**Kick-off: driverless four-way stacker for long stillages**

Stone and ceramic slab stores want to move long stillages without a driver. We build to order, a few trucks per site, about 60 a year. Site fitters look after them, so wearing parts must come from trade stock.

**Load.** 2,000 kg, its centre 700 mm from the fork face. Stillages are 3.2 m long and 1.4 m deep, with fork pockets 150 x 60 mm at 760 mm centres. Fork arms are shared with other trucks: ISO 2328 class 3A.

**Building.** Aisles and doors are 2.9 m wide and the doors 3.4 m high. Stillages travel lengthwise along the aisle. Parking bays allow 2.5 m along the aisle. The lowest rack beam's underside is 400 mm above the floor, and the space beneath is free for 1.7 m from the rack's face. The top level is at 5.5 m. Floor joints step by up to 5 mm. Work is indoors, 5 to 40 °C, in slab dust.

**Handling.** Reach the top level within 40 s, laden. Tip the load back 3 degrees for travel. Correct 80 mm either way along the aisle while the truck stands.

**Duty.** 4 km/h laden. Seven hours on a charge at a mean draw of 1.9 kW, from the sites' 48 V charging points. Truck mass at most 4.5 t.

**Safety and recovery.** People share the aisles; ISO 3691-4 applies. A dead truck must be towed clear, and its battery changed without a crane.

**Means.** We have a fabrication shop with cutting, welding, machining, painting and assembly. Outside suppliers cover castings, forgings, mouldings, gears, heat treatment, plating, hydraulics and electronics.

The designer's answer:

**What the brief fixes**

The load puts 19.6 kN on the forks, 700 mm out. Truck and load together should come to about 6 t, so a wheel station carries about 15 kN on average (6,000 x 9.81 / 4).

**Getting a deep load into the rack from a 2.9 m aisle**

1. **Legs run under the lowest beam.** A counterbalanced truck has only 1.5 m of aisle left behind the 1.4 m load. With its axle behind a 0.4 m deep mast, the load's moment is 2,000 x 1.1 = 2,200 kg m. At 4.5 t, spread evenly over the 1.5 m, it gives back only 4,500 x 0.35 = 1,575 kg m, so it tips. With legs, the load centre lies 381 mm inside the leg axle.

2. **The mast is fixed and braced.** A sliding reach mast would take its 20.4 kN m (19.6 kN x 1.04 m) on rails in 0.3 m high legs, at 68 kN. The free space under the beam makes reach unnecessary. Two struts run to the cabinet's roof, from which posts lead their pull down to the tower. They act 1.17 m from the mast's foot; with that foot taken as a hinge, the payload pulls 8.7 kN in each. Their M24 threads set the mast plumb.

3. **All four wheel stations steer, by 110 degrees either way.** The truck's diagonal is about 3.45 m, so it cannot turn in the aisle. It drives sideways instead.

**Wheels that fit a 350 mm leg**

4. **Legs carry twin idle wheels, 200 x 80.** Wheel, clearance, turntable, steering gear, slewing ring and plates add up to 350 mm. A 300 mm wheel would make 450 mm and hit the beam.

5. **Driven wheels, 300 x 110, stand under the body.** Each 3 kW motor gives 9.5 x 34 x 0.91 = 294 N m, or 3.9 kN for the pair. Rolling at 2% of the weight needs 1.2 kN. The two 16 N m brakes stop 6 t at about 1.2 m/s².

6. **Drive modules float 10 mm on springs.** Four rigid stations would rock on floor joints. Four guide rods per module, with two bronze bushes each, take the traction moment.

7. **Each station has its own steering set.** The gears and slewing ring are the same; the servo is in line in the body and right-angled in the low legs. Servo, 50:1 reducer and 84/18 gear pair give 2.4 x 233 x 0.85 = 476 N m. Scrubbing a standing 110 mm tread needs about 0.6 x 15,000 x 0.11 / 4 = 248 N m. The slewing ring takes the wheel load.

**Reaching 5.5 m and still passing a 3.4 m door**

8. **Three mast stages.** Two stages at the full 3.4 m, with the same overlaps, would end near 4.95 m. Three give 2,030 mm of free lift and 4,200 mm of main lift, and the fork heel runs from 60 to 6,290 mm. Free lift comes first, so the mast stays down while the load is carried just above the legs.

9. **One rolled channel, 180 x 52 mm, makes all six rails.** The payload bends the inner pair to 19.4 kN m / 399 cm³ = 49 MPa.

10. **Plungers and leaf chains, geared 2:1.** Two 50 mm plungers at 18 MPa, less 7%, give 65.7 kN. The main lift needs about 59 kN, estimated with the stages' weight. A central 70 mm plunger gives 32.2 kN at the carriage, against about 25 kN. It needs less pressure, so it moves first without a sequence valve. A 10 cm³ pump gives 22 l/min, or about 0.19 m/s at the forks.

**Placing the stillage**

11. **Tilt.** A plate hangs on two 35 mm pins, and two 56 mm cylinders push its foot 275 mm below. They give 22.7 kN m. The payload needs 19.6 x 0.86 = 16.9 kN m, forks and frame about 1 more.

12. **Side shift.** The fork frame slides on greased nylon caps. The hooks carry about 40 kN each from the moment of load, forks and frame, and the upper cap their weight too. At a friction of 0.14 that holds back (2 x 40 + 23) x 0.14 = 14 kN, and about 23 kN at 0.22 as the caps break away. The 50/25 cylinder gives 24.6 kN on its weaker side. The friction is a guess, so a laden trial must settle it: if the caps hold back more than 24.6 kN, the cylinder needs a larger bore.

13. **Forks are bought forgings, 125 x 45 x 1,450 mm.** Each bends to 6.9 kN m / 42.2 cm³ = 163 MPa.

**Energy, safety and lines**

14. **A 48 V, 315 Ah lithium iron phosphate battery** holds 15.1 kWh. It rolls out to the rear on eight ball units.

15. **Four corner scanners, safety edges and stop buttons** feed a safety controller. It opens the main contactor, closes the brakes and cuts the valve coils' supply. Burst valves sit in the lift cylinders' ports.

16. **Hoses and the carriage cable run over the chain sheaves.** Their length then stays constant. One selector valve on the carriage serves tilt and shift, so only two hoses climb to it. Leg wiring runs inside the legs.

**Making 60 a year**

- Frame, mast ties and carriage: laser- or flame-cut plate in S355 and S235, MAG-welded. The pivot bores of carriage and tilt plate are reamed in line after welding.
- Rails: sawn from rolled channel, which needs no machined track.
- Drive rims: sand-cast ductile iron. 120 a year justify a pattern; the shape needs draft and one chucking for tyre seat, pilot and bolt face.
- Steering gears: 42CrMo4, hobbed and induction-hardened.
- Pins and guide rods: turned, with running surfaces ground.
- Lift cylinders: honed tube and ground bar, sawn to length, with turned bases, collars, pistons and glands.
- Covers: 2.5 mm sheet, bent and powder-coated.
- Bought: motors, gearboxes, servos, slewing rings, mast rollers, chains, seals, tilt and shift cylinders, pump, valves, battery, controllers and sensors.

**Assembly and service**

1. Weld and paint the frame; fit the power electronics to the tower walls.
2. Screw leg modules in from below; lower drive modules onto their guide rods.
3. Fit scanner guards, safety edges, equipment panel and cabinet.
4. Build the mast as one unit, lower it onto two dowels, shim and screw it, then pin the struts.
5. Hang tilt plate, fork frame, forks and backrest.
6. Fit pump, tank, lines and hoods; roll in the battery.

Hatches open onto the brakes' hand releases. The left front cover opens onto the oil filler, sight glass and drain.

**Check against the brief**

- 2,000 kg at 700 mm: met by calculation in lift and tilt; not shown for the side shift, with 24.6 kN against about 23; the whole truck is still to be proof-loaded.
- Top level 5.5 m: met, 6.29 m.
- 40 s: met by calculation, about 29 s.
- Aisle and door 2.9 m: met, 2,605 mm over the guards. Door height 3.4 m: met, 3,025 mm lowered.
- Parking bay 2.5 m: met, 2,262 mm.
- Under the beam, 400 mm high and 1.7 m deep: met, 350 mm and 1,455 mm.
- Pockets: met, with forks 125 x 45 mm at 760 mm centres.
- Shared fork arms: missed. The ISO 2328 class 3A hooks fit, but an arm from another truck needs a hole drilled for our lock screw and has no seat for the tip sensor. The upper fork bar must get notches for the arms' own latch pins, and the tip sensor must leave the arm. Whether the load camera can take over its task with empty forks is to be tested; a load blocks its view, so how to look ahead of one is to be worked out.
- Tilt 3 degrees, shift 80 mm: met in travel, 4 degrees and 100 mm; the force for a laden shift is open, as above.
- 4 km/h: met, 5.0 km/h at rated motor speed.
- Seven hours: met by calculation with a new battery, 13.3 of 15.1 kWh; missed once ageing has taken 12%. The buyer must choose between replacing it then and a larger one from the start. The charging contacts at the rear are still to be matched to the sites' points.
- 4.5 t: 4.0 t estimated, to be weighed.
- 5 mm floor joints, dust and temperature: to be tested.
- ISO 3691-4: to be assessed. An emergency stop in sideways travel with the load raised is the case I trust least. Speed is limited by height, and the safety controller allows sideways travel only with the load just above the legs; each move along the aisle then waits for the forks to come down. The aisle leaves 295 mm beside the truck in all, not the 0.5 m on each side that the standard asks where people walk; how they are kept out as it passes must be settled with the buyer.
- Trade-stock wearing parts: met for bearings, bushes, seals, rollers and chains. Missed for the wheel treads, which go back to a tyre maker, and for the mast's bronze pads and the fork frame's nylon caps, which we must supply. Question to the buyer: would a stock of these parts at each site do, with treaded wheels for exchange?
- Battery without a crane: met where there is room behind the truck, given a trolley 360 mm high to roll it onto.
- Towing: possible along the line in which the wheels stand, but the aisle leaves at most 295 mm behind the truck, so reaching the brake releases through the rear hatches there is to be tested; missed if the truck stops in mid-steer or with its wheels set across the aisle, since the steering cannot be pushed round by hand. For that, each site gets toe jacks, to lift the truck at its leg ribs and cross plate, and skates to roll it off along the aisle; this is to be tested, also with a load on. Two eyes in the rear wall draw a truck straight out from under a rack, where eyes in its sides would be pulled across their threads; this too is to be tested. A raised load must come down first, and the valve block must get a hand-lowering valve for that.

One limit stays open: a 3.2 m stillage cannot be set on the floor, because the legs are only 1,386 mm apart. Question to the buyer: are all pick-up and set-down places raised, with room for the legs beneath?

The model below still lacks the new fork latches, tip sensing and hand lowering. It cannot be released until all three are in, the shift cylinder is settled, the skates have been tried and the buyer has answered on aisles, battery and set-down places and agreed on the spare parts, since a no to these would change the wheels, pads and caps.

design.py (build123d, millimetres) builds the pieces and their assembly, and ends with product, the parts list, where each made piece names the folder of its shop programs. Its other words: bodies: what moves as one, the first standing still; joins: how the copies of a body hold; joints: a tree, each at 0 in the pose drawn; stops: copies that meet at the end of a range; loops: pins that close a linkage; couples: gears, screws, belts and cables; rolls: how it runs on the floor; springs: their two ends; cables: drawn only; order: each copy with the way it comes from, and how far; show: about six seconds of the product at work; along: threaded on before the wire is fixed; carries: the load of its use; yearly: how many are made in a year; spec: the ratings, loads, sizes and flows of such a product; drives: what moves each axis; tools: tool points with their payload. Part 1 of 7:

FILE: design.py
"""Driverless four-way stacker for long stillages: four steered wheels, a braced triplex mast, tilting and side-shifting forks.

x = 0 is the rear face and the forks point to -x; y runs along the aisle, left is -y.
"""
import math

from build123d import *


SIDES = (-1, 1)
PITCH = {3: 0.5, 4: 0.7, 5: 0.8, 6: 1, 8: 1.25, 10: 1.5, 12: 1.75, 16: 2, 20: 2.5, 24: 3}
CLEAR = {3: 3.4, 4: 4.5, 5: 5.5, 6: 6.6, 8: 9, 10: 11, 12: 13.5, 16: 17.5}
PRESS, RUN = 0.04, 0.05  # on the shaft: added for a press fit, taken off for a running fit
LIGHT_PRESS, HEAVY_PRESS, BOND = 0.012, 0.08, 0.1  # bearing seats and keyed hubs; the leg axles; play of a bonded seat
PIN_D, PIN_HEAD_D, PIN_HEAD, PIN_PLAY, CAP_T = 25, 38, 6, 0.5, 5


def grid(us, vs):
    return [(u, v) for u in us for v in vs]


def ring(diameter, count, start=0.0):
    turns = [math.radians(start + 360 * k / count) for k in range(count)]
    return [(diameter / 2 * math.cos(t), diameter / 2 * math.sin(t)) for t in turns]


def pair(half, centre=0):
    return (centre - half, centre + half)


# ---- Frame
HALF, REAR, TIP = 1097, -3, -2540
SILL, UNDER, DECK = 30, 335, 350
WALL, PLATE, HEAVY, FLOOR_T, TUBE_WALL = 12, 15, 20, 25, 4
FLOOR = SILL + FLOOR_T
CORNER = 220  # cut off each corner for a scanner
LEG_IN, BODY_FRONT, CROSS_X = 693, -880, -550
BAY, TOWER_HALF, TOWER_TOP = 440, 455, 1030
LEG_Y = (LEG_IN + WALL + HALF - WALL) / 2
RIB_X, FLOOR_FRONT = -1650, -950
WAY_D, WAY_Z = 70, 200  # cable ways low in the frame
LOW_WAY_Y, LEG_WAY_X = 520, -720
DECK_WAY, REAR_LEAD_Y = (-62, 532), -620
TOP_WAY, SHELF_WAY = (-500, -95, 885, 980, 20), (-250, BAY - 32)
SHELF_SLOT, RIB_WINDOW, EDGING = (-70, 70, -17, 17, 12), (*pair(120, LEG_Y), 90, 260, 40), 2
CABINET_WAY_X, CABINET_WAY_Y, CABINET_WAY_D = -280, 250, 130
HOSE_SLOT = (-640, -566, 470, 680, 20)
CLEAT, CLEAT_T, CLEAT_L, CLEAT_HOLES, CLEAT_RISE = 40, 6, 300, (-110, 110), 22
HOOD_CLEAT_Y = 610
TAB, TAB_T, TAB_Y, TAB_Z = 40, 6, 418, (390, 985)
POST, POST_WALL, POST_X, POST_Y = 60, 5, -62, 410
EDGE_W, EDGE_H, EDGE_Z = 25, 34, 52  # safety edges
LEAD_D, EDGE_LEAD_Z, ROOF_WAY_D = 16, EDGE_Z + 4, 60  # bushed holes for leads
SIDE_EDGE, REAR_EDGE = (-2300, -415), (-872, 872)
SIDE_EDGE_HOLES, REAR_EDGE_HOLES = (-2220, -1640, -1070, -495), (-800, -270, 270, 800)
CHARGE_Y, CHARGE_Z, CHARGE_W, CHARGE_H, CHARGE_T = -302, 196, 165, 250, 20
CHARGE_HOLES, CHARGE_PADS = grid(pair(62), pair(108)), grid([0], pair(67))
STRAP_Y, RATING_AT, RATING_T = 850, (678, 180), 1
TOW_AT, NOSE_TOW_AT, REAR_TOW_AT, TOW_H = (-720, 295), (790, 180), (530, 250), 18  # M20 seats for screw-in towing eyes; a toe jack goes under the leg ribs and the cross plate
CONDUIT, CONDUIT_WALL, CONDUIT_X = 16, 1.5, (-2230, -830)
CLIP_X, CLIP_Y = (-900, -1200, -1500), 760

# ---- Covers
SHEET, BEND_R = 2.5, 3
HOOD_HALF, SKIRT, KNEE, SHOULDER, HOOD_R = 1100, 330, 520, 795, 12
HOOD_SLOPE = math.degrees(math.atan2(HOOD_HALF - SHOULDER, TOWER_TOP - KNEE))
HOOD_LIP, HOOD_SCREW_Z, HOOD_SCREW_X = 50, 1000, (-130, -60)
SERVICE_WAY = [(800, 368), (1045, 368), (1045, 520), (805, 925), (700, 925), (700, 470)]  # in each hood's front wall
SERVICE_LAP, SERVICE_HOLES = 16, [(684, 500), (684, 890), (942, 724), (1061, 420)]
HOOD_VENT_X, HOOD_VENT_L, HOOD_VENT_DOWN = -710, 160, (85, 117, 149)
STOP_X, STOP_DOWN, BUTTON_HOLE = -92, 180, 22.5
VENT_W, DOOR_GAP = 11, 3
HATCH_IN, HATCH_LOW, HATCH_TOP, HATCH_OUT, HATCH_KNEE, HATCH_SHOULDER = 511, 390, 957, 1005, 500, 738
HATCH_HINGES, HATCH_LOCK = (505, 850), (825, 730)
HINGE_H, LEAF_W, LEAF_T, HINGE_HOLES = 46, 23, 5, grid([15], pair(13))
PULL_Y, PULL_Z, PULL_W, PULL_H, PULL_SCREW = 205, 892, 104, 46, 46
CABINET_TOP, CABINET_R = 1690, 6
CABINET_VENT_X, CABINET_VENT_L, CABINET_VENT_Z = -350, 125, (1494, 1521, 1548)
MARKER_X, MARKER_Z, MARKER_HOLES = -153, 1500, pair(30)
DOOR_HALF, DOOR_LOW, DOOR_TOP, DOOR_PROUD, DOOR_LAP = 427, 1066, 1628, 20, 50
DOOR_HINGES, DOOR_LOCK = (1173, 1517), (322, 1288)
NICHE_HALF, NICHE_LOW, NICHE_TOP = 160, 1165, 1382
CONSOLE_FOOT, CONSOLE_LEAN, CONSOLE_L = (-8, 1190), 25, 160
DISPLAY_Y, DISPLAY_W, DISPLAY_H, DISPLAY_HOLES = -15, 200, 132, grid(pair(93), pair(59))
CONSOLE_BUTTONS = grid([122], pair(30))
FAN_Z, FAN_HOLES = 1500, grid(pair(52.5), pair(52.5))  # 120 mm fan
BEAM_X = (-215, -8)
BEAM_Z = CABINET_TOP - SHEET - HEAVY
WHIP_AT, WHIP_H = (-25, -60), 125
HANGER_AT, HANGER_T, HANGER_W, HANGER_R, HANGER_OUT, HANGER_BACK, HANGER_TIP = (-14, 1245), 3, 20, 4, 46, 90, 55
SWITCH_WAY = (-480, 270)

# ---- Scanner guards, in their own frame: X out of the corner, Y along the cut
GUARD_T, GUARD_SHEET, GUARD_LIP, GUARD_TAB, GUARD_SHIM_T = 6, 3, 8, 50, 1
GUARD_HALF = (CORNER - WALL) / math.sqrt(2)
GUARD_SCREW, GUARD_SCREW_Z, FACE_SCREW_Y, FACE_SCREW_Z = 24, (77, 224), 130, (48, 312)
GUARD_W, GUARD_NOSE, GUARD_SLOT, GUARD_EAVE, GUARD_TOP = 120, 212, (42, 88), 218, 272
SCANNER_X, SCANNER_TOP, SCANNER_HOLES = 118, 138, grid([100], pair(36))
SCANNER_Z = SCANNER_TOP - 24
SCANNER_WINDOW, BRACKET_HOLES = (56, 50, 160), grid(pair(35), [185])

# ---- Wheel modules, all
DRIVE_X, DRIVE_Y, LEG_X = -310, 800, -2200
MODULE, GEAR_TEETH, PINION_TEETH, BACKLASH = 4, 84, 18, 0.2
GEAR_T, PINION_T = 25, 30
MESH = MODULE * (GEAR_TEETH + PINION_TEETH) / 2
RING_BORE, RING_RACE, RING_D, RING_H, RING_STEP, RING_PILOT = 160, 227, 295, 35, 3, 236
INNER_HOLES, OUTER_HOLES = ring(184, 8, 22.5), ring(270, 8, 22.5)
RING_TOP = GEAR_T + RING_H + RING_STEP  # above the gear's underside
DRIVE_GEAR_Z = 390
LEG_GEAR_Z = UNDER - 2 * HEAVY - RING_TOP
FLOAT_Z = DRIVE_GEAR_Z + RING_TOP
SERVO_SQUARE, SERVO_NOSE_D, SERVO_REACH, SERVO_SHAFT, KEY_W, KEY_TOP, KEYWAY_TOP = 90, 56, 56, 20, 6, 12.5, 12.8
SERVO_HOLES = ring(76, 4, 45)
STEER_RANGE = 110
DRIVE_R, DRIVE_W, RIM_D, RIM_WEB, RIM_PILOT, WHEEL_HOLES = 150, 110, 240, (5, 20), 70, ring(100, 5, 90)
LAYSHAFT_Y, HELICAL, BEVEL = 100, 85 / 15, 6
MOTOR_D, MOTOR_L, MOTOR_FLANGE, BRAKE_H, BRAKE_HOLES, ENCODER_HOLES = 160, 250, 15, 50, ring(112, 3, 90), ring(64, 2)
MOTOR_Z = DRIVE_GEAR_Z + GEAR_T + RING_H
WELL_D, RODS = 410, grid(pair(175), pair(175))
ROD_D, ROD_SLEEVE_D, ROD_SLEEVE_FLANGE, BUMP, SPRING_L, SPRING_FREE, SPRING_D, SPRING_WIRE, SPRING_CAP_T = 30, 40, 5, 10, 115, 124, 64, 12, 10
BUSH_D, BUSH_L, BUSH_SEAT, ROD_COLLAR = 34, 30, 31, 30  # ISO 3547 bushes; the collar is the foot of a guide rod
ROD_PLAY, BOSS_D, BOSS_H = 0.6, 36, 12  # four rods on a welded deck need this much play
ROD_FOOT, SPRING_Z = DECK + BOSS_H, FLOAT_Z + HEAVY + ROD_SLEEVE_FLANGE
ROD_STOP, ROD_TOP = ROD_FOOT + ROD_COLLAR, SPRING_Z + SPRING_L
LEG_R, LEG_W, HUB_D, WEB_T, AXLE_D, AXLE_SEAT, AXLE_CAP_T = 100, 80, 160, 40, 48, 40, 6
WHEEL_IN, BEARING_D, BEARING_W, TURNTABLE_T = 25, 80, 18, 25  # 6208 bearings
MODULE_HALF, MODULE_HOLES, MODULE_DOWELS = 172, grid([-100, 110, 270], pair(158)), [(-135, 112), (290, -110)]
BRACKET_T, BRACKET_SKIM, BRACKET_UP, BRACKET_W = 12, 2, 100, 130
ANGLE_TURNS, ANGLE_PILOT, ANGLE_HOLES = (90, 30), 16, grid(pair(35), [38])  # where the angle encoders mesh, in drive and leg modules
LEG_SERVO_Z = LEG_GEAR_Z - 3 - SERVO_REACH

# ---- Mast
RAIL_X, RAIL_Y, RAIL_W, RAIL_H, RAIL_T = -780, 390, 180, 52, 20
MAST_TOP = 3020
STAGE_SHIFT, STAGE_GAP = 24, 36
STAGE_L, STAGE_FOOT, STAGE_ROLLERS = 2940, 75, (75, 775)
RAISED, STROKE, FREE_LIFT = 55, 2100, 2030  # the middle stage stands RAISED above its stop
MID_X, INNER_X = RAIL_X - STAGE_SHIFT, RAIL_X - 2 * STAGE_SHIFT
MID_Y = RAIL_Y - RAIL_T - STAGE_GAP  # outer face of the web
INNER_Y = MID_Y - RAIL_T - STAGE_GAP
MID_Z, INNER_Z = STAGE_FOOT + RAISED, STAGE_FOOT + 2 * RAISED
MID_BACK, INNER_BACK, RAIL_BACK = MID_X + RAIL_W / 2, INNER_X + RAIL_W / 2, RAIL_X + RAIL_W / 2
STUB_D, STUB_SHOULDER, ROLLER_BORE, ROLLER_D, ROLLER_W, TREAD_W, PAD_D, SIDE_PLAY = 40, 4, 55, 139.4, 24, 31, 25, 0.25
CATCH_Z, CATCH_H, CATCH_T, CATCH_HOLES = 2800, 60, 25, pair(38)  # the carriage's upper stops, above a stage's foot
TIE_T = 10
TOP_BAND, MID_TIE, LOW_TIE = (2945, 75, -500), (1970, 110, -515), (1040, 70, -560)  # underside, height, rear face
STAGE_TIE_H, MID_TIES_Z, INNER_TIES_Z, SEAT_Z = 100, (310, 1250, 2125), (360, 1650, 3025), 550
MID_TIE_BACK, MID_HEAD_T, MID_HEAD_BACK = -635, 50, -578
STAGE_TIE_T, STAGE_TIE_CUT, STAGE_TIE_R, STAGE_TIE_LAND = 25, 55, 15, 6
MID_HEAD_Z = MID_Z + STAGE_L - MID_HEAD_T
ELBOW_Z, ELBOW_T, BRACE_FOOT, BRACE_LEAN = 2538, 40, -505, 5
EYE_AT = (-842, 2995)
FOOT_HOLES, FOOT_Y, FOOT_T, PAD_HOLES, PAD_Z, MAST_SHIM_T = (-905, -660), 413, 40, pair(38, RAIL_X), 930, 5
MAST_SILL_T, MAST_SILL_BACK, MAST_DOWELS = 25, -575, grid([-660], pair(170))
SHEAVE_R, SHEAVE_W, SHEAVE_BORE, SHEAVE_BUSH_L, CHAIN_D = 61, 88, 32, 40, 18
LUG_L, LUG_W, LUG_HOLE = 44, 36, 22  # chain lugs
SHEAVE_PIN_HEAD_D, SHEAVE_PIN_LOCK = 54, 20  # the head's screw lies this far over the pin
SHEAVE_DROP = SHEAVE_R + 16  # what lies this far over a sheave keeps chain and hoses in their grooves
CYL_X, CYL_Y, FREE_X, CLAMP_Z = -625, 329, INNER_BACK - LUG_HOLE - SHEAVE_R, 1880
SIDE_CYL = dict(bore=60, tube=72, rod=50, flange=104, circle=88, screws=4, spigot=30)
FREE_CYL = dict(bore=80, tube=92, rod=70, flange=124, circle=108, screws=6, spigot=24)
BASE_H, BASE_PLUG, PISTON_H, PISTON_NECK, GLAND_IN, GLAND_T, COLLAR_T, CORD, BORE_PLAY = 50, 10, 60, 30, 60, 30, 30, 3.5, 0.4
SIDE_BARREL = BASE_PLUG + PISTON_H + STROKE + GLAND_IN - COLLAR_T
FREE_BARREL = BASE_PLUG + PISTON_H + FREE_LIFT / 2 + GLAND_IN - COLLAR_T
SIDE_Z, FREE_Z = FLOOR + MAST_SILL_T, SEAT_Z + STAGE_TIE_H
SIDE_PISTON_Z = SIDE_Z + BASE_H + BASE_PLUG + RAISED
FREE_PISTON_Z = FREE_Z + BASE_H + BASE_PLUG + FREE_LIFT / 2
CROSSHEAD_Z, CROSSHEAD_W, CROSSHEAD_T, CROSSHEAD_PIN, KEEPER_T, KEEPER_HOLES = 2930, 108, 70, 68, 8, pair(38)
CROSSHEAD_H = CROSSHEAD_PIN + SHEAVE_DROP
SIDE_ROD = MID_HEAD_Z - SIDE_PISTON_Z - PISTON_H - PISTON_NECK
FREE_ROD = CROSSHEAD_Z - FREE_PISTON_Z - PISTON_H - PISTON_NECK
HOSE_D, HOSE_PITCH, HOSE_CLAMP_H = 17, 29, 40  # SAE 100R18 mast hose, 10 bore, 210 bar, least bend radius 51
CHAIN_AT, HOSE_MID = 19, 61.5  # grooves, from the sheave's chain side
HOSES_AT = pair(HOSE_PITCH / 2, HOSE_MID)
CHAIN_Y = 230
SHEAVE_X, SHEAVE_Z = INNER_BACK + HEAVY + LUG_HOLE + SHEAVE_R, MID_HEAD_Z - SHEAVE_DROP
FREE_CHAIN_Y, FREE_SHEAVE_Z = CROSSHEAD_W / 2 + 1 + CHAIN_AT, CROSSHEAD_Z + CROSSHEAD_PIN
MAIN_CLAMP_Y, FREE_CLAMP_Y = CHAIN_Y + CHAIN_AT - HOSE_MID, FREE_CHAIN_Y - CHAIN_AT + HOSE_MID
ANCHOR_Z, ANCHOR_T, ANCHOR_BOLTS, ANCHOR_RISE, ANCHOR_HEAD = 1995, 60, pair(16), 60, 42  # each anchor draws in 45, over two pitches of its chain
SLACK_L, SLACK_W, SLACK_H, SLACK_GAP, SLACK_HOLES, SLACK_EDGE = 60, 30, 14, 2, (36, 50), 6  # slack-chain switches
SLACK_X, SLACK_Y = SHEAVE_X + SHEAVE_R + CHAIN_D / 2 + SLACK_GAP, CHAIN_Y + 14
STRUT_Y, STRUT_TOP, STRUT_FOOT = 265, (-405, 2905), (-62, 1745)
STRUT_L = math.dist(STRUT_TOP, STRUT_FOOT)
CLEVIS_L, CLEVIS_R, CLEVIS_W, CLEVIS_SLOT, CLEVIS_DEEP, CLEVIS_CORNER, CLEVIS_PILOT = 140, 32, 60, 26, 64, 10.5, 22
STRUT_TUBE, STRUT_TUBE_D, STRUT_TUBE_WALL, SLEEVE_L, STRUT_ROD, STRUT_THREAD = 370, 48, 5, 220, 310, 90
SHOE_X, SHOE_HOLES = (-160, -10), grid([-138, -32], pair(48))

# ---- Signal post
SIGNAL_X, SIGNAL_W, SIGNAL_TOP, SIGNAL_BASE_T, SIGNAL_HOLES = -117, 100, 2477, 8, grid(pair(68), pair(68))
HEAD_X, HEAD_Y, HEAD_H, HEAD_CUT, HEAD_T = 62, (-125, 88), 82, 58, 4
LIDAR_AT, LIDAR_HOLES = (-12, -20), ring(70, 2)
LAMP_Y, LAMP_Z, LAMP_D, LAMP_HOLES = -92, 2205, 72, ring(44, 2)
LAMP_LEAD_Z = LAMP_Z - 50
SPOT_Z, SPOT_HOLES = 2413, pair(32)
ANTENNA_AT = (-400, 300)

# ---- Carriage and forks; the bars are ISO 2328 class 3A
HEEL = 2200
ARM_T, CARRIAGE_ROLLERS, CARRIAGE_LOW = 25, (HEEL + 140, HEEL + 700), HEEL + 135
ARM_Y = INNER_Y - RAIL_T - STAGE_GAP - ARM_T
BACK_X = FREE_X - SHEAVE_R - LUG_HOLE  # rear face of the carriage's cross plate
CARRIAGE_LUG_Z, PIVOT, TILT_RANGE = HEEL + 280, (BACK_X - HEAVY - 36, HEEL + 460), (-2, 4)
PIVOT_D, PIVOT_BUSH_D, PIVOT_R, EYE_W = 35, 41, 32, 40
CHEEK_Y = ARM_Y - EYE_W - 2 - ARM_T
FREE_SLACK_X, FREE_SLACK_Z = FREE_X - SHEAVE_R - CHAIN_D / 2 - SLACK_GAP, HEEL + 480
FREE_SLACK_D, SWITCH_NUT_FLATS, SWITCH_NUT_H = 12, 17, 4
RAM_EYE_R, RAM_LUG_R, RAM_BUSH_D = 24, 27, 32
RAM_Y, RAM_Z, RAM_D, RAM_BODY = 140, HEEL + 185, 56, 70
TRUNNION, TRUNNION_T, TRUNNION_L, TRUNNION_HOLES = 28, 20, 50, pair(29)
RAM_HOLES = grid(pair(RAM_BODY / 2 + 1 + TRUNNION_T / 2), TRUNNION_HOLES)
VALVE_Y, VALVE_Z, VALVE_HOLES = 143, HEEL + 340, pair(50)
CAMERA_Z, CAMERA_HOLES = HEEL + 330, pair(58)
TILT_X, TILT_T, TILT_HALF, TILT_Z = PIVOT[0] - 60, 25, 390, (HEEL + 121, HEEL + 540)
WEAR_T, WEAR_H, WEAR_HOLES, HOOK_T, HOOK_H, HOOK_L, HOOK_ROOT, SLIDE_GAP = 8, 38, pair(360), 20, 50, 1000, 2, 0.5
HOOK_NIPPLE_Y, BAR_NIPPLE = 300, 55.5
BAR_T, BAR_H, BAR_HALF, BAR_LOW, BAR_SPAN, LIP_T, LIP_H, LIP_ANGLE = 45, 110, 513, 76, 508, 21.5, 16, 20
LIP_ROOT = LIP_T + LIP_H * math.tan(math.radians(LIP_ANGLE))
BAR_X = TILT_X - WEAR_T - SLIDE_GAP - BAR_T  # front face
SHIFT, SHIFT_L, SHIFT_BORE, SHIFT_D, SHIFT_ROD, STILE_T = 100, 290, 50, 60, 25, 30
SHIFT_X, SHIFT_Z, SHIFT_FEET = BAR_X + BAR_T / 2, HEEL + 420, pair(130)
SHIFT_HOLES = grid(SHIFT_FEET, pair(41))
FLOAT_D, FLOAT_ROOM, FLOAT_FLANGE, FLOAT_T, FLOAT_PLAY = 22, 3, 40, 8, 0.1
TILT_SENSOR_AT, TILT_SENSOR_HOLES, SHIFT_SENSOR_Z, SHIFT_SENSOR_HOLES = (300, HEEL + 290), grid(pair(30), [0]), HEEL + 222, grid(pair(128), [0])
BAR_UNIT_HOLES, UNIT_H, LOAD_SENSOR_Y, JUNCTION_Y, TIP_IN, TIP_SENSOR_L = grid(pair(30), [0]), 24, 250, -470, 10, 30
FORK_Y, FORK_W, FORK_T, FORK_L = 380, 125, 45, 1450
REST_W, REST_T, REST_R, REST_LOW, REST_TOP = 70, 10, 80, HEEL + 83, HEEL + 915
REST_BOLTS_Z = (HEEL + 147, HEEL + 203, HEEL + 475, HEEL + 531)
REST_RAIL_Z, REST_RAIL, REST_BARS, REST_PITCH = HEEL + 708, 40, 8, 123
REST_X, REST_HALF = BAR_X + BAR_T / 2, BAR_HALF + STILE_T

# ---- Hydraulics and electrics, all
PUMP_AT, PUMP_FOOT, PUMP_MOTOR_H, PUMP_HOLES = (-700, 655), grid(pair(92), pair(92)), 340, ring(106.4, 2)
TANK_X, TANK_L, TANK_Y, TANK_KNEE, TANK_TOP, TANK_SHOULDER, TANK_T, TANK_FLOOR_T = -715, 300, (790, 1088), 515, 740, 953, 3, 5
TANK_HOLES, TANK_PORTS, PORT_HOLES = grid([-164], [830, 1040]) + grid([-75, 105], [777]), grid(pair(65), [845]), ring(76, 2, 90)
TANK_DRAIN, TANK_SIGHT, TANK_BOSS_D, TANK_BOSS_H = (920, 383), (870, 670), 30, 14
BATTERY_X, BATTERY_HALF, BATTERY_TOP, BATTERY_HOLES = (-520, -65), 360, 880, grid([-42], pair(300))
BALL_D, BALL_H, BALLS = 36, 10, grid([-480, -360, -240, -120], pair(270))
BATTERY_Z, RUNNER_W, RUNNER_T, GUIDE_T, GUIDE_W, GUIDE_X = DECK + BALL_H, 15, 8, 10, 26, (-500, -20)
GUIDE_Y, GUIDE_H, GUIDE_HOLES = BATTERY_HALF + 2 + GUIDE_W, BALL_H + RUNNER_T + 1 + GUIDE_T, grid(pair(220), [18])
SOCKET_X, SOCKETS_Y, SOCKET_TOP, PLUG_H = -41, (130, -250), 740, 90  # the battery's main and charging sockets
CONTROLLER_Z, TRACTION_X, SERVO_DRIVE_X = 775, -410, (-235, -105)
TRACTION_HOLES, SERVO_DRIVE_HOLES = grid(pair(82), pair(62)), grid([0], pair(71))
BLOCK_AT, BLOCK_T, BLOCK_HOLES = (-420, 575), 58, grid(pair(70), pair(55))
CHEEK_UNIT_AT, CHEEK_UNIT_HOLES = (-755, 640), grid(pair(75), pair(100))
BUS_Y, BUS_Z, BUS_HOLES = 130, 965, pair(92)
PANEL_X, PANEL_T, PANEL_HALF, PANEL_TOP, PANEL_FOOT = -420, 5, 370, 1640, grid([-385], [-320, -120, 120, 320])
COMPUTER_AT, COMPUTER_HOLES = (-225, 1490), grid(pair(112), pair(55))
ROUTER_AT, ROUTER_HOLES = (250, 1490), grid(pair(68), [0])
BOARD_AT, BOARD_W, BOARD_H, BOARD_T, BOARD_HOLES, STANDOFF = (20, 1490), 130, 80, 1.6, grid(pair(60), pair(35)), 12
PLUG_ROW, PLUGS = 31, {"CAN": -45, "valves": -3, "enable": 32, "supply": 45, "left marker": -44, "fan": -27, "signal lamp": -4, "spot lamp": 19, "right marker": 36}  # on the valve board; the first four below
DIN_Z, DIN_L, DIN_HOLES = 1260, 660, (-315, 0, 315)
DIN_UNITS = {"Safety controller": (-235, 110), "Vehicle controller": (-95, 130), "Ethernet switch": (60, 55), "Terminal block": (200, 170), "Safety relay": (-305, 22.5)}  # place, width
ENCODER_X, DRAW_HOLES = BACK_X + 12, grid([0], pair(47))


# ---- Features
def slab(corners, thick, plane=Plane.XY, mode=Mode.ADD):
    """Extrudes an outline of (u, v) or (u, v, corner radius) from the plane."""
    with BuildSketch() as sketch:
        Polygon(*[c[:2] for c in corners], align=None)
        for u, v, r in (c for c in corners if len(c) == 3 and c[2]):
            fillet(sketch.vertices().sort_by_distance((u, v, 0))[0], r)
    extrude(plane * sketch.sketch, amount=thick, dir=plane.z_dir, mode=mode)


def rect(u0, u1, v0, v1, r=0):
    return [(u0, v0, r), (u1, v0, r), (u1, v1, r), (u0, v1, r)]


def mirrored(half):
    """Closes an outline that is symmetric about the v axis."""
    return [*half, *[(-c[0], *c[1:]) for c in half[::-1] if c[0]]]


def block(x0, x1, y0, y1, z0, z1, r=0, mode=Mode.ADD):
    slab(rect(x0, x1, y0, y1, r), z1 - z0, Plane.XY.offset(z0), mode)


def boss(d, z0, z1, at=((0, 0),), plane=Plane.XY, mode=Mode.ADD):
    with BuildSketch(plane.offset(z0)) as sketch:
        with Locations(*at):
            Circle(d / 2)
    extrude(sketch.sketch, amount=z1 - z0, dir=plane.z_dir, mode=mode)


def holes(at, d, z0, z1, plane=Plane.XY):
    boss(d, z0, z1, at, plane, Mode.SUBTRACT)


def slots(at, length, width, z0, z1, plane=Plane.XY):
    with BuildSketch(plane.offset(z0)) as sketch:
        with Locations(*at):
            SlotOverall(length, width)
    extrude(sketch.sketch, amount=z1 - z0, dir=plane.z_dir, mode=Mode.SUBTRACT)


def turned(profile, plane=Plane.XY, mode=Mode.ADD):
    """Revolves (radius, z) about the plane's normal."""
    with BuildSketch(Plane(plane.origin, plane.x_dir, -plane.y_dir)) as sketch:
        Polygon(*profile, align=None)
    revolve(sketch.sketch, Axis(plane.origin, plane.z_dir), mode=mode)


def drill_depth(d, depth):
    return depth + 3 * PITCH[d]


def tapped(at, d, depth, plane):
    """Blind threads under the plane, with the tap drill's hole and point below them."""
    core, deep = (d - PITCH[d]) / 2, drill_depth(d, depth)
    for u, v in at:
        turned([(0, 0), (d / 2, 0), (d / 2, -depth), (core, -depth), (core, -deep), (0, -deep - 0.6 * core)], plane.shift_origin(plane.from_local_coords((u, v, 0))), Mode.SUBTRACT)


def countersunk(at, d, thick, plane):
    head = 1.12 * d
    for u, v in at:
        turned([(0, 0), (head, 0), (CLEAR[d] / 2, CLEAR[d] / 2 - head), (CLEAR[d] / 2, -thick), (0, -thick)], plane.shift_origin(plane.from_local_coords((u, v, 0))), Mode.SUBTRACT)


def inset(path, by):
    """The open path moved to its left."""
    ways = [(Vector(b[:2]) - Vector(a[:2])).normalized() for a, b in zip(path, path[1:])]
    lefts = [Vector(-w.Y, w.X) for w in ways]
    mitres = [(a + b) / (1 + a.dot(b)) for a, b in zip([lefts[0], *lefts], [*lefts, lefts[-1]])]
    return [(p[0] + by * m.X, p[1] + by * m.Y) for p, m in zip(path, mitres)]


def bent(path, thick, width, plane=Plane.XY, mode=Mode.ADD):
    """A strip bent along a path of (u, v, inside radius), with the metal on the path's left."""
    other = inset(path, thick)
    near, far = [path[0][:2]], [other[0]]
    for a, b, c, d in zip(path, path[1:], path[2:], other[1:]):
        left = (b[0] - a[0]) * (c[1] - b[1]) > (b[1] - a[1]) * (c[0] - b[0])
        near.append((*b[:2], b[2] + thick * left))
        far.append((*d, b[2] + thick * (not left)))
    slab([*near, path[-1][:2], other[-1], *far[::-1]], width, plane, mode)


def fold(plane, a, b, angle, thick, radius):
    """Adds the bend on the edge a-b of a panel that lies to its right; gives the plane of the flange, v running outward."""
    a, b, up = plane.from_local_coords(a), plane.from_local_coords(b), plane.z_dir
    hinge = Axis(a + up * (thick + radius if angle > 0 else -radius), (b - a) if angle > 0 else (a - b))
    revolve(Face(Wire.make_polygon([a, b, b + up * thick, a + up * thick])), hinge, abs(angle))
    turn = lambda p: Vector(Vertex(p).rotate(hinge, abs(angle)))
    return Plane(turn(a), b - a, turn(a + up) - turn(a))


def gear_face(teeth):
    """Involute teeth of 20 degrees with rounded roots; a tooth lies on +x."""
    pitch, pressure = MODULE * teeth / 2, math.radians(20)
    base, tip, root = pitch * math.cos(pressure), pitch + MODULE, pitch - 1.25 * MODULE
    low, flat = max(base, root + 0.35 * MODULE), 0.25 * MODULE / root
    involute = lambda a: math.tan(a) - a
    half = lambda r: (math.pi * MODULE / 2 - BACKLASH) / (2 * pitch) + involute(pressure) - involute(math.acos(base / r))
    with BuildSketch() as sketch:
        with BuildLine():
            for k in range(teeth):
                at = lambda r, turn: (r * math.cos(turn + 2 * math.pi * k / teeth), r * math.sin(turn + 2 * math.pi * k / teeth))
                gap, flank = 2 * math.pi / teeth, (low, (low + tip) / 2, tip)
                ThreePointArc(*[at(r, -half(r)) for r in flank])
                Line(at(tip, -half(tip)), at(tip, half(tip)))
                ThreePointArc(*[at(r, half(r)) for r in flank[::-1]])
                for s in SIDES:
                    ThreePointArc(at(low, gap / 2 + s * (gap / 2 - half(low))), at(root + (low - root) / 4, gap / 2 + s * 0.8 * (gap / 2 - half(low))), at(root, gap / 2 + s * flat))
                Line(at(root, gap / 2 - flat), at(root, gap / 2 + flat))
        make_face()
    return sketch.sketch


# ---- Places
X, Y, Z = Vector(1, 0, 0), Vector(0, 1, 0), Vector(0, 0, 1)


def facing(origin, normal, along=None):
    return Plane(origin, along or (X if abs(Vector(normal).X) < 0.9 else Y), normal)


def on(origin, normal, along=None):
    return facing(origin, normal, along).location


def lengthwise(s, y, thick):
    """A plate drawn in (x, z), from y outward on side s."""
    return on((0, y + thick if s > 0 else -y, 0), -Y)


def across(s, x, thick):
    """A plate drawn in (y, z), from x rearward on side s."""
    return on((x if s > 0 else x + thick, 0, 0), X * s, Y * s)


def level(s, z, thick):
    """A plate drawn in (x, y), from z upward on side s."""
    return on((0, 0, z if s > 0 else z + thick), Z * s)


def spots(places, points, z=0, flip=False):
    """Screws at points of each place, their heads toward its +z, or its -z if flipped."""
    return [p * Pos(u, v, z) * Rot(180 * flip, 0, 0) for p in places for u, v in points]


def moved(points, u, v):
    return [(a + u, b + v) for a, b in points]


# ---- Frame: one weldment of laser-cut plate
def make_side_wall():
    with BuildPart() as wall:
        slab(rect(TIP + CORNER, REAR - CORNER, SILL, UNDER), WALL)
        holes(grid([TIP + CORNER + GUARD_SCREW, REAR - CORNER - GUARD_SCREW], GUARD_SCREW_Z), CLEAR[8], 0, WALL)
        holes(grid(SIDE_EDGE_HOLES, [EDGE_Z]), 6, 0, WALL)
        holes([(LEG_WAY_X, EDGE_LEAD_Z)], LEAD_D, 0, WALL)
        holes([TOW_AT], BOSS_D + 0.4, 0, WALL)
    return wall.part


def make_inner_wall():
    with BuildPart() as wall:
        slab(rect(TIP, CROSS_X, SILL, UNDER), WALL)
        holes([(LEG_WAY_X, WAY_Z)], WAY_D, 0, WALL)
    return wall.part


def make_nose_plate():
    with BuildPart() as plate:
        slab(rect(LEG_IN + WALL, HALF - CORNER, SILL, UNDER), WALL)
        holes([NOSE_TOW_AT], BOSS_D + 0.4, 0, WALL)
    return plate.part


def make_front_plate():
    with BuildPart() as plate:
        slab(rect(TOWER_HALF, LEG_IN, SILL, UNDER), WALL)
    return plate.part


def make_leg_rib():
    with BuildPart() as rib:
        slab(rect(LEG_IN + WALL, HALF - WALL, SILL, UNDER), WALL)
        slab(rect(*RIB_WINDOW), WALL, mode=Mode.SUBTRACT)
        slab(rect(HALF - WALL - CONDUIT - 1, HALF, *pair(CONDUIT / 2 + 1, SCANNER_Z)), WALL, mode=Mode.SUBTRACT)
    return rib.part


def make_leg_sole():
    with BuildPart() as sole:
        slab(rect(RIB_X + WALL, CROSS_X, LEG_IN + WALL, HALF - WALL), WALL)
        slots(grid([-1380, -850], [LEG_Y]), 260, 140, 0, WALL)  # hand holes for the wiring
    return sole.part


def make_rear_wall():
    with BuildPart() as wall:
        slab(rect(*pair(HALF - CORNER), SILL, UNDER), WALL)
        holes(grid(REAR_EDGE_HOLES, [EDGE_Z]) + moved(CHARGE_HOLES, CHARGE_Y, CHARGE_Z), 6, 0, WALL)
        holes(moved(CHARGE_PADS, CHARGE_Y, CHARGE_Z), 36, 0, WALL)
        holes([(REAR_LEAD_Y, EDGE_LEAD_Z)], LEAD_D, 0, WALL)
        holes(grid(pair(REAR_TOW_AT[0]), [REAR_TOW_AT[1]]), BOSS_D + 0.4, 0, WALL)
        tapped([(STRAP_Y, 0)], 6, 12, facing((0, SILL, WALL / 2), -Y))
    return wall.part


def make_cross_plate():  # ties both legs together and rises as the tower's front
    with BuildPart() as plate:
        slab(mirrored([(HALF - WALL, SILL), (HALF - WALL, UNDER), (TOWER_HALF, UNDER), (TOWER_HALF, TOWER_TOP - PLATE)]), HEAVY)
        holes(grid([-LOW_WAY_Y, 0, LOW_WAY_Y], [WAY_Z]), WAY_D, 0, HEAVY)
        holes([(s * BUS_Y + u, BUS_Z) for s in SIDES for u in BUS_HOLES], 6, 0, HEAVY)
    return plate.part


def make_bulkhead():  # side of the battery bay and heat sink of the controllers
    front, top = CROSS_X + HEAVY, TOWER_TOP - PLATE
    with BuildPart() as wall:
        slab([(front, SILL), (REAR - WALL, SILL), (REAR - WALL, UNDER), (REAR, UNDER), (REAR, top), (front, top)], PLATE)
        slab(rect(*TOP_WAY), PLATE, mode=Mode.SUBTRACT)
        holes(grid(HOOD_SCREW_X, [HOOD_SCREW_Z]), CLEAR[6], 0, PLATE)
        holes(moved(TRACTION_HOLES, TRACTION_X, CONTROLLER_Z) + [p for x in SERVO_DRIVE_X for p in moved(SERVO_DRIVE_HOLES, x, CONTROLLER_Z)], 6, 0, PLATE)
        holes(moved(BLOCK_HOLES, *BLOCK_AT), 8, 0, PLATE)
    return wall.part


def make_mast_cheek():
    with BuildPart() as cheek:
        slab(rect(BODY_FRONT, CROSS_X, SILL, TOWER_TOP), PLATE)
        slab(rect(*HOSE_SLOT), PLATE, mode=Mode.SUBTRACT)
        holes(grid(PAD_HOLES, [PAD_Z]), CLEAR[16], 0, PLATE)
        holes(moved(CHEEK_UNIT_HOLES, *CHEEK_UNIT_AT), 6, 0, PLATE)
    return cheek.part


def make_mast_floor():
    with BuildPart() as floor:
        slab([(FLOOR_FRONT, -BAY, 10), (CROSS_X, -BAY), (CROSS_X, BAY), (FLOOR_FRONT, BAY, 10)], FLOOR_T)
        holes(grid(FOOT_HOLES, pair(FOOT_Y)), 16, 0, FLOOR_T)
        holes(MAST_DOWELS, 12, 0, FLOOR_T)
        holes(moved(DRAW_HOLES, ENCODER_X, 0), 6, 0, FLOOR_T)
    return floor.part


def make_rear_floor():
    with BuildPart() as floor:
        slab(rect(CROSS_X + HEAVY, REAR - WALL, -BAY, BAY), FLOOR_T)
        slab(rect(-370, -170, -150, 150, 50), FLOOR_T, mode=Mode.SUBTRACT)  # hand hole
    return floor.part


def make_battery_shelf():
    with BuildPart() as shelf:
        slab(rect(CROSS_X + HEAVY, REAR, -BAY, BAY), PLATE)
        holes(BATTERY_HOLES, 12, 0, PLATE)
        holes(BALLS, BALL_D, 0, PLATE)
        for y in pair(SHELF_WAY[1]):
            slab(rect(*SHELF_SLOT), PLATE, Plane((SHELF_WAY[0], y, 0)), Mode.SUBTRACT)
    return shelf.part


def make_top_plate():  # top of the leg and deck of the body in one
    with BuildPart() as plate:
        slab([(TIP, LEG_IN), (BODY_FRONT, LEG_IN), (BODY_FRONT, TOWER_HALF), (REAR, TOWER_HALF), (REAR, HALF, 5), (TIP, HALF, 15)], PLATE)
        holes([(DRIVE_X, DRIVE_Y)], WELL_D, 0, PLATE)
        holes(moved(RODS, DRIVE_X, DRIVE_Y), BOSS_D + 0.4, 0, PLATE)
        holes([DECK_WAY], WAY_D, 0, PLATE)
        holes(moved(PUMP_FOOT, *PUMP_AT), 10, 0, PLATE)
        holes([(TANK_X - u, v) for u, v in TANK_HOLES], 8, 0, PLATE)
    return plate.part


def module_outline():
    return [(-170, -115), (-115, -MODULE_HALF), (315, -MODULE_HALF, 15), (315, MODULE_HALF, 15), (-115, MODULE_HALF), (-170, 115)]


def make_module_pad():
    with BuildPart() as pad:
        slab(module_outline(), HEAVY)
        holes([(0, 0)], 300, 0, HEAVY)
        holes(MODULE_HOLES, 12, 0, HEAVY)
        holes(MODULE_DOWELS, 12.1, 0, HEAVY)
    return pad.part


def make_tower_top():
    with BuildPart() as plate:
        slab(rect(CROSS_X, 0, -TOWER_HALF, TOWER_HALF), PLATE)
        holes(grid([CABINET_WAY_X], [0, *pair(CABINET_WAY_Y)]), CABINET_WAY_D, 0, PLATE)
        holes(PANEL_FOOT, 8, 0, PLATE)
    return plate.part


def make_cabinet_post():  # leads the struts' pull down through the cabinet
    with BuildPart() as post:
        slab(rect(*pair(POST / 2), *pair(POST / 2), 2 * POST_WALL), BEAM_Z - TOWER_TOP)
        slab(rect(*pair(POST / 2 - POST_WALL), *pair(POST / 2 - POST_WALL), POST_WALL), BEAM_Z - TOWER_TOP, mode=Mode.SUBTRACT)
        holes([(0, 60)], 7, 0, POST / 2, Plane.YZ)  # vent
    return post.part


def roof_holes():
    return [p for s in SIDES for p in moved(SHOE_HOLES, 0, s * STRUT_Y)], moved(SIGNAL_HOLES, SIGNAL_X, 0)


def make_roof_beam():
    with BuildPart() as beam:
        slab(rect(*BEAM_X, *pair(POST_Y + POST / 2 + 4), 10), HEAVY)
        holes(roof_holes()[0], 12, 0, HEAVY)
        holes(roof_holes()[1], 8, 0, HEAVY)
        holes([WHIP_AT], 8, 0, HEAVY)
        holes([(SIGNAL_X, 0)], ROOF_WAY_D, 0, HEAVY)
    return beam.part


def make_cleat():
    with BuildPart() as cleat:
        slab([(0, 0), (CLEAT, 0), (CLEAT, CLEAT_T), (CLEAT_T, CLEAT_T), (CLEAT_T, CLEAT), (0, CLEAT)], CLEAT_L, Plane.XY.offset(-CLEAT_L / 2))
        holes(grid([CLEAT_RISE], CLEAT_HOLES), 6, 0, CLEAT_T, Plane.YZ)
    return cleat.part


def make_cable_bush(d, long):  # pressed into a cable way; its gripping ribs are drawn plain
    r = d / 2
    with BuildPart() as bush:
        turned([(r - 2, -long), (r + PRESS, -long), (r + PRESS, 0), (r + 4, 0), (r + 4, 2), (r - 1, 2), (r - 2, 1)])
    return bush.part


def make_edging(opening, thick):  # lines an opening that cables or hoses pass
    u0, u1, v0, v1, r = opening
    with BuildPart() as edging:
        block(u0, u1, v0, v1, -EDGING, thick + EDGING, r)
        block(u0 + EDGING, u1 - EDGING, v0 + EDGING, v1 - EDGING, -EDGING, thick + EDGING, r - EDGING, Mode.SUBTRACT)
    return edging.part


def make_panel_tab():
    with BuildPart() as tab:
        slab(rect(BAY - TAB, BAY, *pair(TAB / 2)), TAB_T)
        holes([(TAB_Y, 0)], 6, 0, TAB_T)
    return tab.part


def make_conduit():  # keeps the front scanner's lead on the side wall, clear of the wheels
    with BuildPart() as conduit:
        block(*pair(CONDUIT / 2), *pair(CONDUIT / 2), *CONDUIT_X, 2 * CONDUIT_WALL)
        block(*pair(CONDUIT / 2 - CONDUIT_WALL), *pair(CONDUIT / 2 - CONDUIT_WALL), *CONDUIT_X, CONDUIT_WALL, Mode.SUBTRACT)
    return conduit.part


def make_conduit_bush():  # z = 0 is the conduit's end
    half = CONDUIT / 2 - CONDUIT_WALL
    with BuildPart() as bush:
        block(*pair(half + PRESS), *pair(half + PRESS), -10, 0, CONDUIT_WALL)
        block(*pair(CONDUIT / 2), *pair(CONDUIT / 2), 0, 2, 2 * CONDUIT_WALL)
        holes([(0, 0)], 11, -10, 2)
    return bush.part


def make_cable_clip():
    with BuildPart() as clip:
        slab(mirrored([(20, 0), (20, 2), (12, 2), (12, 15, 5)]), 20, Plane.YZ.offset(-10))
        slab(rect(-10, 10, 2, 13, 3), 20, Plane.YZ.offset(-10), Mode.SUBTRACT)
    return clip.part


def make_dowel(d, length):
    r, lead = d / 2, d / 10
    with BuildPart() as dowel:
        turned([(0, 0), (r - lead, 0), (r, lead), (r, length - lead), (r - lead, length), (0, length)])
    return dowel.part


def make_tow_plug():  # keeps the thread clean
    with BuildPart() as plug:
        turned([(0, -12), (9.4, -12), (10, -11.4), (10, 0), (0, 0)])
        hexagon(10, -5, 0, Mode.SUBTRACT)
    return plug.part


# ---- Scanner guards
GUARD_BACK = facing((-GUARD_T, 0, 0), X)
GUARD_SHOULDER, GUARD_RISE = GUARD_NOSE - GUARD_W, GUARD_TOP - GUARD_SHEET - GUARD_EAVE
ROOT2 = math.sqrt(2)


def make_guard_frame():  # stays in the truck when its guard is taken off
    run, back = GUARD_TAB / ROOT2, GUARD_T + GUARD_SHIM_T
    face = facing((-back - GUARD_T, 0, 0), X)
    with BuildPart() as frame:
        bent([(-run, -GUARD_HALF - run), (-back, -GUARD_HALF - back, GUARD_T), (-back, GUARD_HALF + back, GUARD_T), (-run, GUARD_HALF + run)], GUARD_T, UNDER - SILL - 1, Plane.XY.offset(SILL))
        slab(rect(-100, 100, FACE_SCREW_Z[0] + 22, FACE_SCREW_Z[1] - 22, 15), GUARD_T, face, Mode.SUBTRACT)
        holes(grid(pair(FACE_SCREW_Y), FACE_SCREW_Z), 6, 0, GUARD_T, face)
        for s in SIDES:  # both tabs are tapped, so that one frame suits all four corners
            holes([(GUARD_SCREW, s * z) for z in GUARD_SCREW_Z], 8, -GUARD_T, 0, facing((0, s * GUARD_HALF, 0), (1, s, 0), (-1, s, 0)))
    return frame.part


def make_guard_shim():  # picked from 0.5 to 2 thick, above and below, to level the scanner's beam
    with BuildPart() as shim:
        slab(rect(*pair(FACE_SCREW_Y + 12), -10, 10, 3), GUARD_SHIM_T)
        holes(grid(pair(FACE_SCREW_Y), [0]), CLEAR[6], 0, GUARD_SHIM_T)
    return shim.part


def make_guard_panel():  # comes off outward with its hood and scanner
    half, low, high = SCANNER_WINDOW
    with BuildPart() as panel:
        slab(rect(*pair(GUARD_HALF - 1), SILL, SKIRT - 2, 2), GUARD_T, GUARD_BACK)
        slab(rect(-half, half, low, high, 5), GUARD_T, GUARD_BACK, Mode.SUBTRACT)
        holes(BRACKET_HOLES, 6, 0, GUARD_T, GUARD_BACK)
        holes(grid(pair(FACE_SCREW_Y), FACE_SCREW_Z), CLEAR[6], 0, GUARD_T, GUARD_BACK)
    return panel.part


def make_guard_wall():  # two faces and two cheeks; the notch in the nose shows the scanner's status lamp
    t, low, notch = GUARD_SHEET, GUARD_SLOT[1], 22
    back = (BEND_R + t) * math.tan(math.radians(22.5))
    face, high, cheek = GUARD_W * ROOT2 - BEND_R - t - back, GUARD_EAVE - low, GUARD_SHOULDER - back
    cheek_outline = [(0, 0), (high, 0), (high + GUARD_RISE, GUARD_RISE * ROOT2), (high + GUARD_RISE, cheek), (0, cheek)]
    with BuildPart() as wall:
        first = facing((GUARD_SHOULDER + (back - t) / ROOT2, (back + t) / ROOT2 - GUARD_W, low), (1, -1, 0), (1, 1, 0))
        slab([(0, 0), (face - notch, 0), (face - notch, notch, 16), (face, notch), (face, high), (0, high)], t, first)
        second = fold(first, (face, high), (face, notch), -90, t, BEND_R)
        slab([(0, 0), (high - notch, 0), (high - notch, notch, 16), (high, notch), (high, face), (0, face)], t, second)
        slab(cheek_outline, t, fold(first, (0, 0), (0, high), -45, t, BEND_R))
        slab([(high - u, v) for u, v in cheek_outline], t, fold(second, (0, face), (high, face), -45, t, BEND_R))
    return wall.part


def make_guard_roof():
    t, back = GUARD_SHEET, BEND_R * math.tan(math.radians(22.5))
    nose, eave, slope = GUARD_NOSE - (GUARD_RISE + back) * ROOT2, GUARD_W * ROOT2, GUARD_RISE * ROOT2 - back
    slope_outline = [(0, 0), (eave, 0), (eave + 3.8, 3), (eave + 1.7 + slope / ROOT2, slope), (slope / ROOT2, slope)]
    with BuildPart() as roof:
        top = Plane.XY.offset(GUARD_TOP - t)
        slab([(0, -GUARD_W), (nose - GUARD_W, -GUARD_W), (nose, 0), (nose - GUARD_W, GUARD_W), (0, GUARD_W)], t, top)
        slab(slope_outline, t, fold(top, (nose - GUARD_W, GUARD_W), (nose, 0), -45, t, BEND_R))
        slab([(eave - u, v) for u, v in slope_outline], t, fold(top, (nose, 0), (nose - GUARD_W, -GUARD_W), -45, t, BEND_R))
    return roof.part


def make_guard_lip():
    with BuildPart() as lip:
        slab([(0, -GUARD_W), (GUARD_SHOULDER, -GUARD_W, 10), (GUARD_NOSE, 0, 20), (GUARD_SHOULDER, GUARD_W, 10), (0, GUARD_W)], GUARD_LIP)
    return lip.part


def make_scanner_bracket():
    t = GUARD_SHEET
    with BuildPart() as bracket:
        bent([(-GUARD_T - t, 202), (-GUARD_T - t, SCANNER_TOP, BEND_R), (SCANNER_X, SCANNER_TOP)], t, 100, Plane.XZ.offset(-50))
        slots([(v, -u) for u, v in BRACKET_HOLES], 11, CLEAR[6], -t, 0, facing(GUARD_BACK.origin, X, Z))  # to set the beam's roll
        holes(SCANNER_HOLES, CLEAR[5], SCANNER_TOP, SCANNER_TOP + t)
    return bracket.part


def make_scanner():  # hangs upside down
    with BuildPart() as scanner:
        slab([(55, -50, 6), (SCANNER_X + 50, -50, 45), (SCANNER_X + 50, 50, 45), (55, 50, 6)], 46, Plane.XY.offset(SCANNER_TOP - 46))
        boss(14, 43, 55, [(0, SCANNER_Z)], Plane.YZ)  # M12 plug
        tapped(SCANNER_HOLES, 5, 9, Plane.XY.offset(SCANNER_TOP))
    return scanner.part


def make_scanner_optic():
    with BuildPart() as optic:
        turned([(0, 0), (44, 0), (44, -4), (36, -34), (34, -38), (0, -38)], Plane((SCANNER_X, 0, SCANNER_TOP - 46)))
    return optic.part


def make_safety_edge(ends, screws):  # rubber switching edge on its rail; z points away from the wall
    with BuildPart() as edge:
        slab([(-EDGE_H / 2, 0), (EDGE_H / 2, 0), (EDGE_H / 2, EDGE_W, 14), (-EDGE_H / 2, EDGE_W, 14)], ends[1] - ends[0], Plane.YZ.offset(ends[0]))
        holes(grid(screws, [0]), CLEAR[6], 0, EDGE_W)
        holes(grid(screws, [0]), 12, 6, EDGE_W)
    return edge.part


def make_charging_plate():
    with BuildPart() as plate:
        block(*pair(CHARGE_W / 2), *pair(CHARGE_H / 2), 0, CHARGE_T, 6)
        chamfer(plate.faces().sort_by(Axis.Z)[-1].edges(), 4)
        holes(CHARGE_HOLES, CLEAR[6], 0, CHARGE_T)
        holes(CHARGE_HOLES, 12, 10, CHARGE_T)
        for u, v in CHARGE_PADS:
            block(*pair(42, u), *pair(18, v), CHARGE_T - 6, CHARGE_T, 4, Mode.SUBTRACT)
        holes(CHARGE_PADS, 10, 0, CHARGE_T)
    return plate.part

def make_charging_pad():
    with BuildPart() as pad:
        block(*pair(42), *pair(18), CHARGE_T - 6, CHARGE_T + 1, 4)
        boss(10, -24, CHARGE_T - 6)  # cable stud
    return pad.part


def make_static_strap():
    with BuildPart() as strap:
        bent([(-12, -2), (12, -2, 6), (40, 3 - SILL, 6), (75, 1 - SILL)], 2, 25, Plane.XZ.offset(-12.5))
        holes([(0, 0)], CLEAR[6], -2, 0)
    return strap.part


# ---- Steering, the same in all four modules
def make_steering_gear():
    with BuildPart() as gear:
        extrude(gear_face(GEAR_TEETH), amount=GEAR_T, dir=Z)
        holes([(0, 0)], RING_BORE, 0, GEAR_T)
        holes(INNER_HOLES, CLEAR[10], 0, GEAR_T)
    return gear.part


def pinion_bore():
    bore = SERVO_SHAFT / 2
    turned([(0, 0), (bore + 0.8, 0), (bore, 0.8), (bore, PINION_T - 0.8), (bore + 0.8, PINION_T), (0, PINION_T)], mode=Mode.SUBTRACT)


def make_steering_pinion():
    with BuildPart() as pinion:
        extrude(gear_face(PINION_TEETH), amount=PINION_T, dir=Z)
        pinion_bore()
        block(0, KEYWAY_TOP, *pair(KEY_W / 2), 0, PINION_T, mode=Mode.SUBTRACT)  # DIN 6885 keyway
    return pinion.part


def make_slewing_inner():
    race, middle = RING_RACE / 2, (RING_H + RING_STEP) / 2
    with BuildPart() as inner:
        turned([(RING_BORE / 2 + 1, 0), (race, 0), (race, middle - 7), (race + 7, middle), (race, middle + 7), (race, RING_H), (RING_BORE / 2 + 1, RING_H), (RING_BORE / 2, RING_H - 1), (RING_BORE / 2, 1)])
        holes(INNER_HOLES, CLEAR[10], 0, RING_H)
    return inner.part


def make_slewing_outer():
    race, middle, top, pilot = RING_RACE / 2 + 0.06, (RING_H + RING_STEP) / 2, RING_H + RING_STEP, (RING_PILOT - RUN) / 2
    with BuildPart() as outer:
        turned([(race, RING_STEP), (RING_D / 2, RING_STEP), (RING_D / 2, top), (pilot, top), (pilot, top + 4), (pilot - 1, top + 5), (race, top + 5), (race, middle + 7), (race + 7, middle), (race, middle - 7)])
        tapped(OUTER_HOLES, 10, 23, Plane.XY.offset(top))
    return outer.part


def servo_head(length):
    """Planetary head of a steering servo; z = 0 is its flange, the shaft points to +z."""
    block(*pair(SERVO_SQUARE / 2), *pair(SERVO_SQUARE / 2), -length, 0, 10)
    turned([(0, 0), ((SERVO_NOSE_D - RUN) / 2, 0), ((SERVO_NOSE_D - RUN) / 2, SERVO_REACH - 9), (SERVO_NOSE_D / 2 - 1, SERVO_REACH - 8), (0, SERVO_REACH - 8)])
    turned([(0, -30.1), (22.1, -30.1), (22.1, -9.9), (15.05, -9.9), (15.05, SERVO_REACH), (0, SERVO_REACH)], mode=Mode.SUBTRACT)
    tapped(SERVO_HOLES, 6, 14, Plane.XY)


def make_upright_servo():
    with BuildPart() as servo:
        block(-40, 40, -40, 40, -250, -110, 8)  # 80 mm motor
        boss(72, -285, -250)  # absolute encoder
        block(-16, 16, -16, 16, -300, -285, 3)  # keyed plug
        servo_head(110)
    return servo.part


def make_angle_servo():
    with BuildPart() as servo:
        slab(rect(-40, 40, -92, -12, 8), 190, Plane.YZ.offset(SERVO_SQUARE / 2 - 5))
        boss(72, 230, 265, [(0, -52)], Plane.YZ)
        slab(rect(-16, 16, -68, -36, 3), 15, Plane.YZ.offset(265))
        servo_head(104)
    return servo.part


def make_servo_shaft():
    end, r = SERVO_REACH + PINION_T - 0.5, (SERVO_SHAFT - 0.02) / 2
    with BuildPart() as shaft:
        turned([(0, -30), (22, -30), (22, -10), (15, -10), (15, SERVO_REACH), (r, SERVO_REACH), (r, end - 1), (r - 1, end), (0, end)])
        block(6, KEY_TOP, *pair(KEY_W / 2 - 0.01), SERVO_REACH + 2, end - 2)  # its key
        tapped([(0, 0)], 8, 15, Plane.XY.offset(end))
    return shaft.part


def make_angle_encoder():  # reads the steering gear itself; z = 0 lies under the plate, +y points away from the gear
    with BuildPart() as encoder:
        turned([(0, -6), (ANGLE_PILOT / 2 - 1, -6), ((ANGLE_PILOT - RUN) / 2, -5), ((ANGLE_PILOT - RUN) / 2, 0), (29, 0), (29, 36), (5.05, 36), (5.05, 12), (0, 12)])
        slab(mirrored([(20, 0), (44, 30, 6), (44, 47, 6)]), 5)
        boss(14, -45, -20, [(0, 20)], Plane.XZ)  # M12 plug
        holes(ANGLE_HOLES, CLEAR[5], 0, 5)
    return encoder.part


def make_angle_pinion():
    with BuildPart() as pinion:
        extrude(Plane.XY.offset(39) * gear_face(PINION_TEETH), amount=12, dir=Z)
        boss(10, 13, 39)
    return pinion.part


def angle_seat(turn):
    place = Rot(0, 0, turn) * on((MESH, 0, 0), -Z, Y)
    at = lambda u, v: tuple((place * Pos(u, v, 0)).position)[:2]
    holes([at(0, 0)], ANGLE_PILOT, 0, HEAVY)
    holes([at(*p) for p in ANGLE_HOLES], 5, 0, HEAVY)
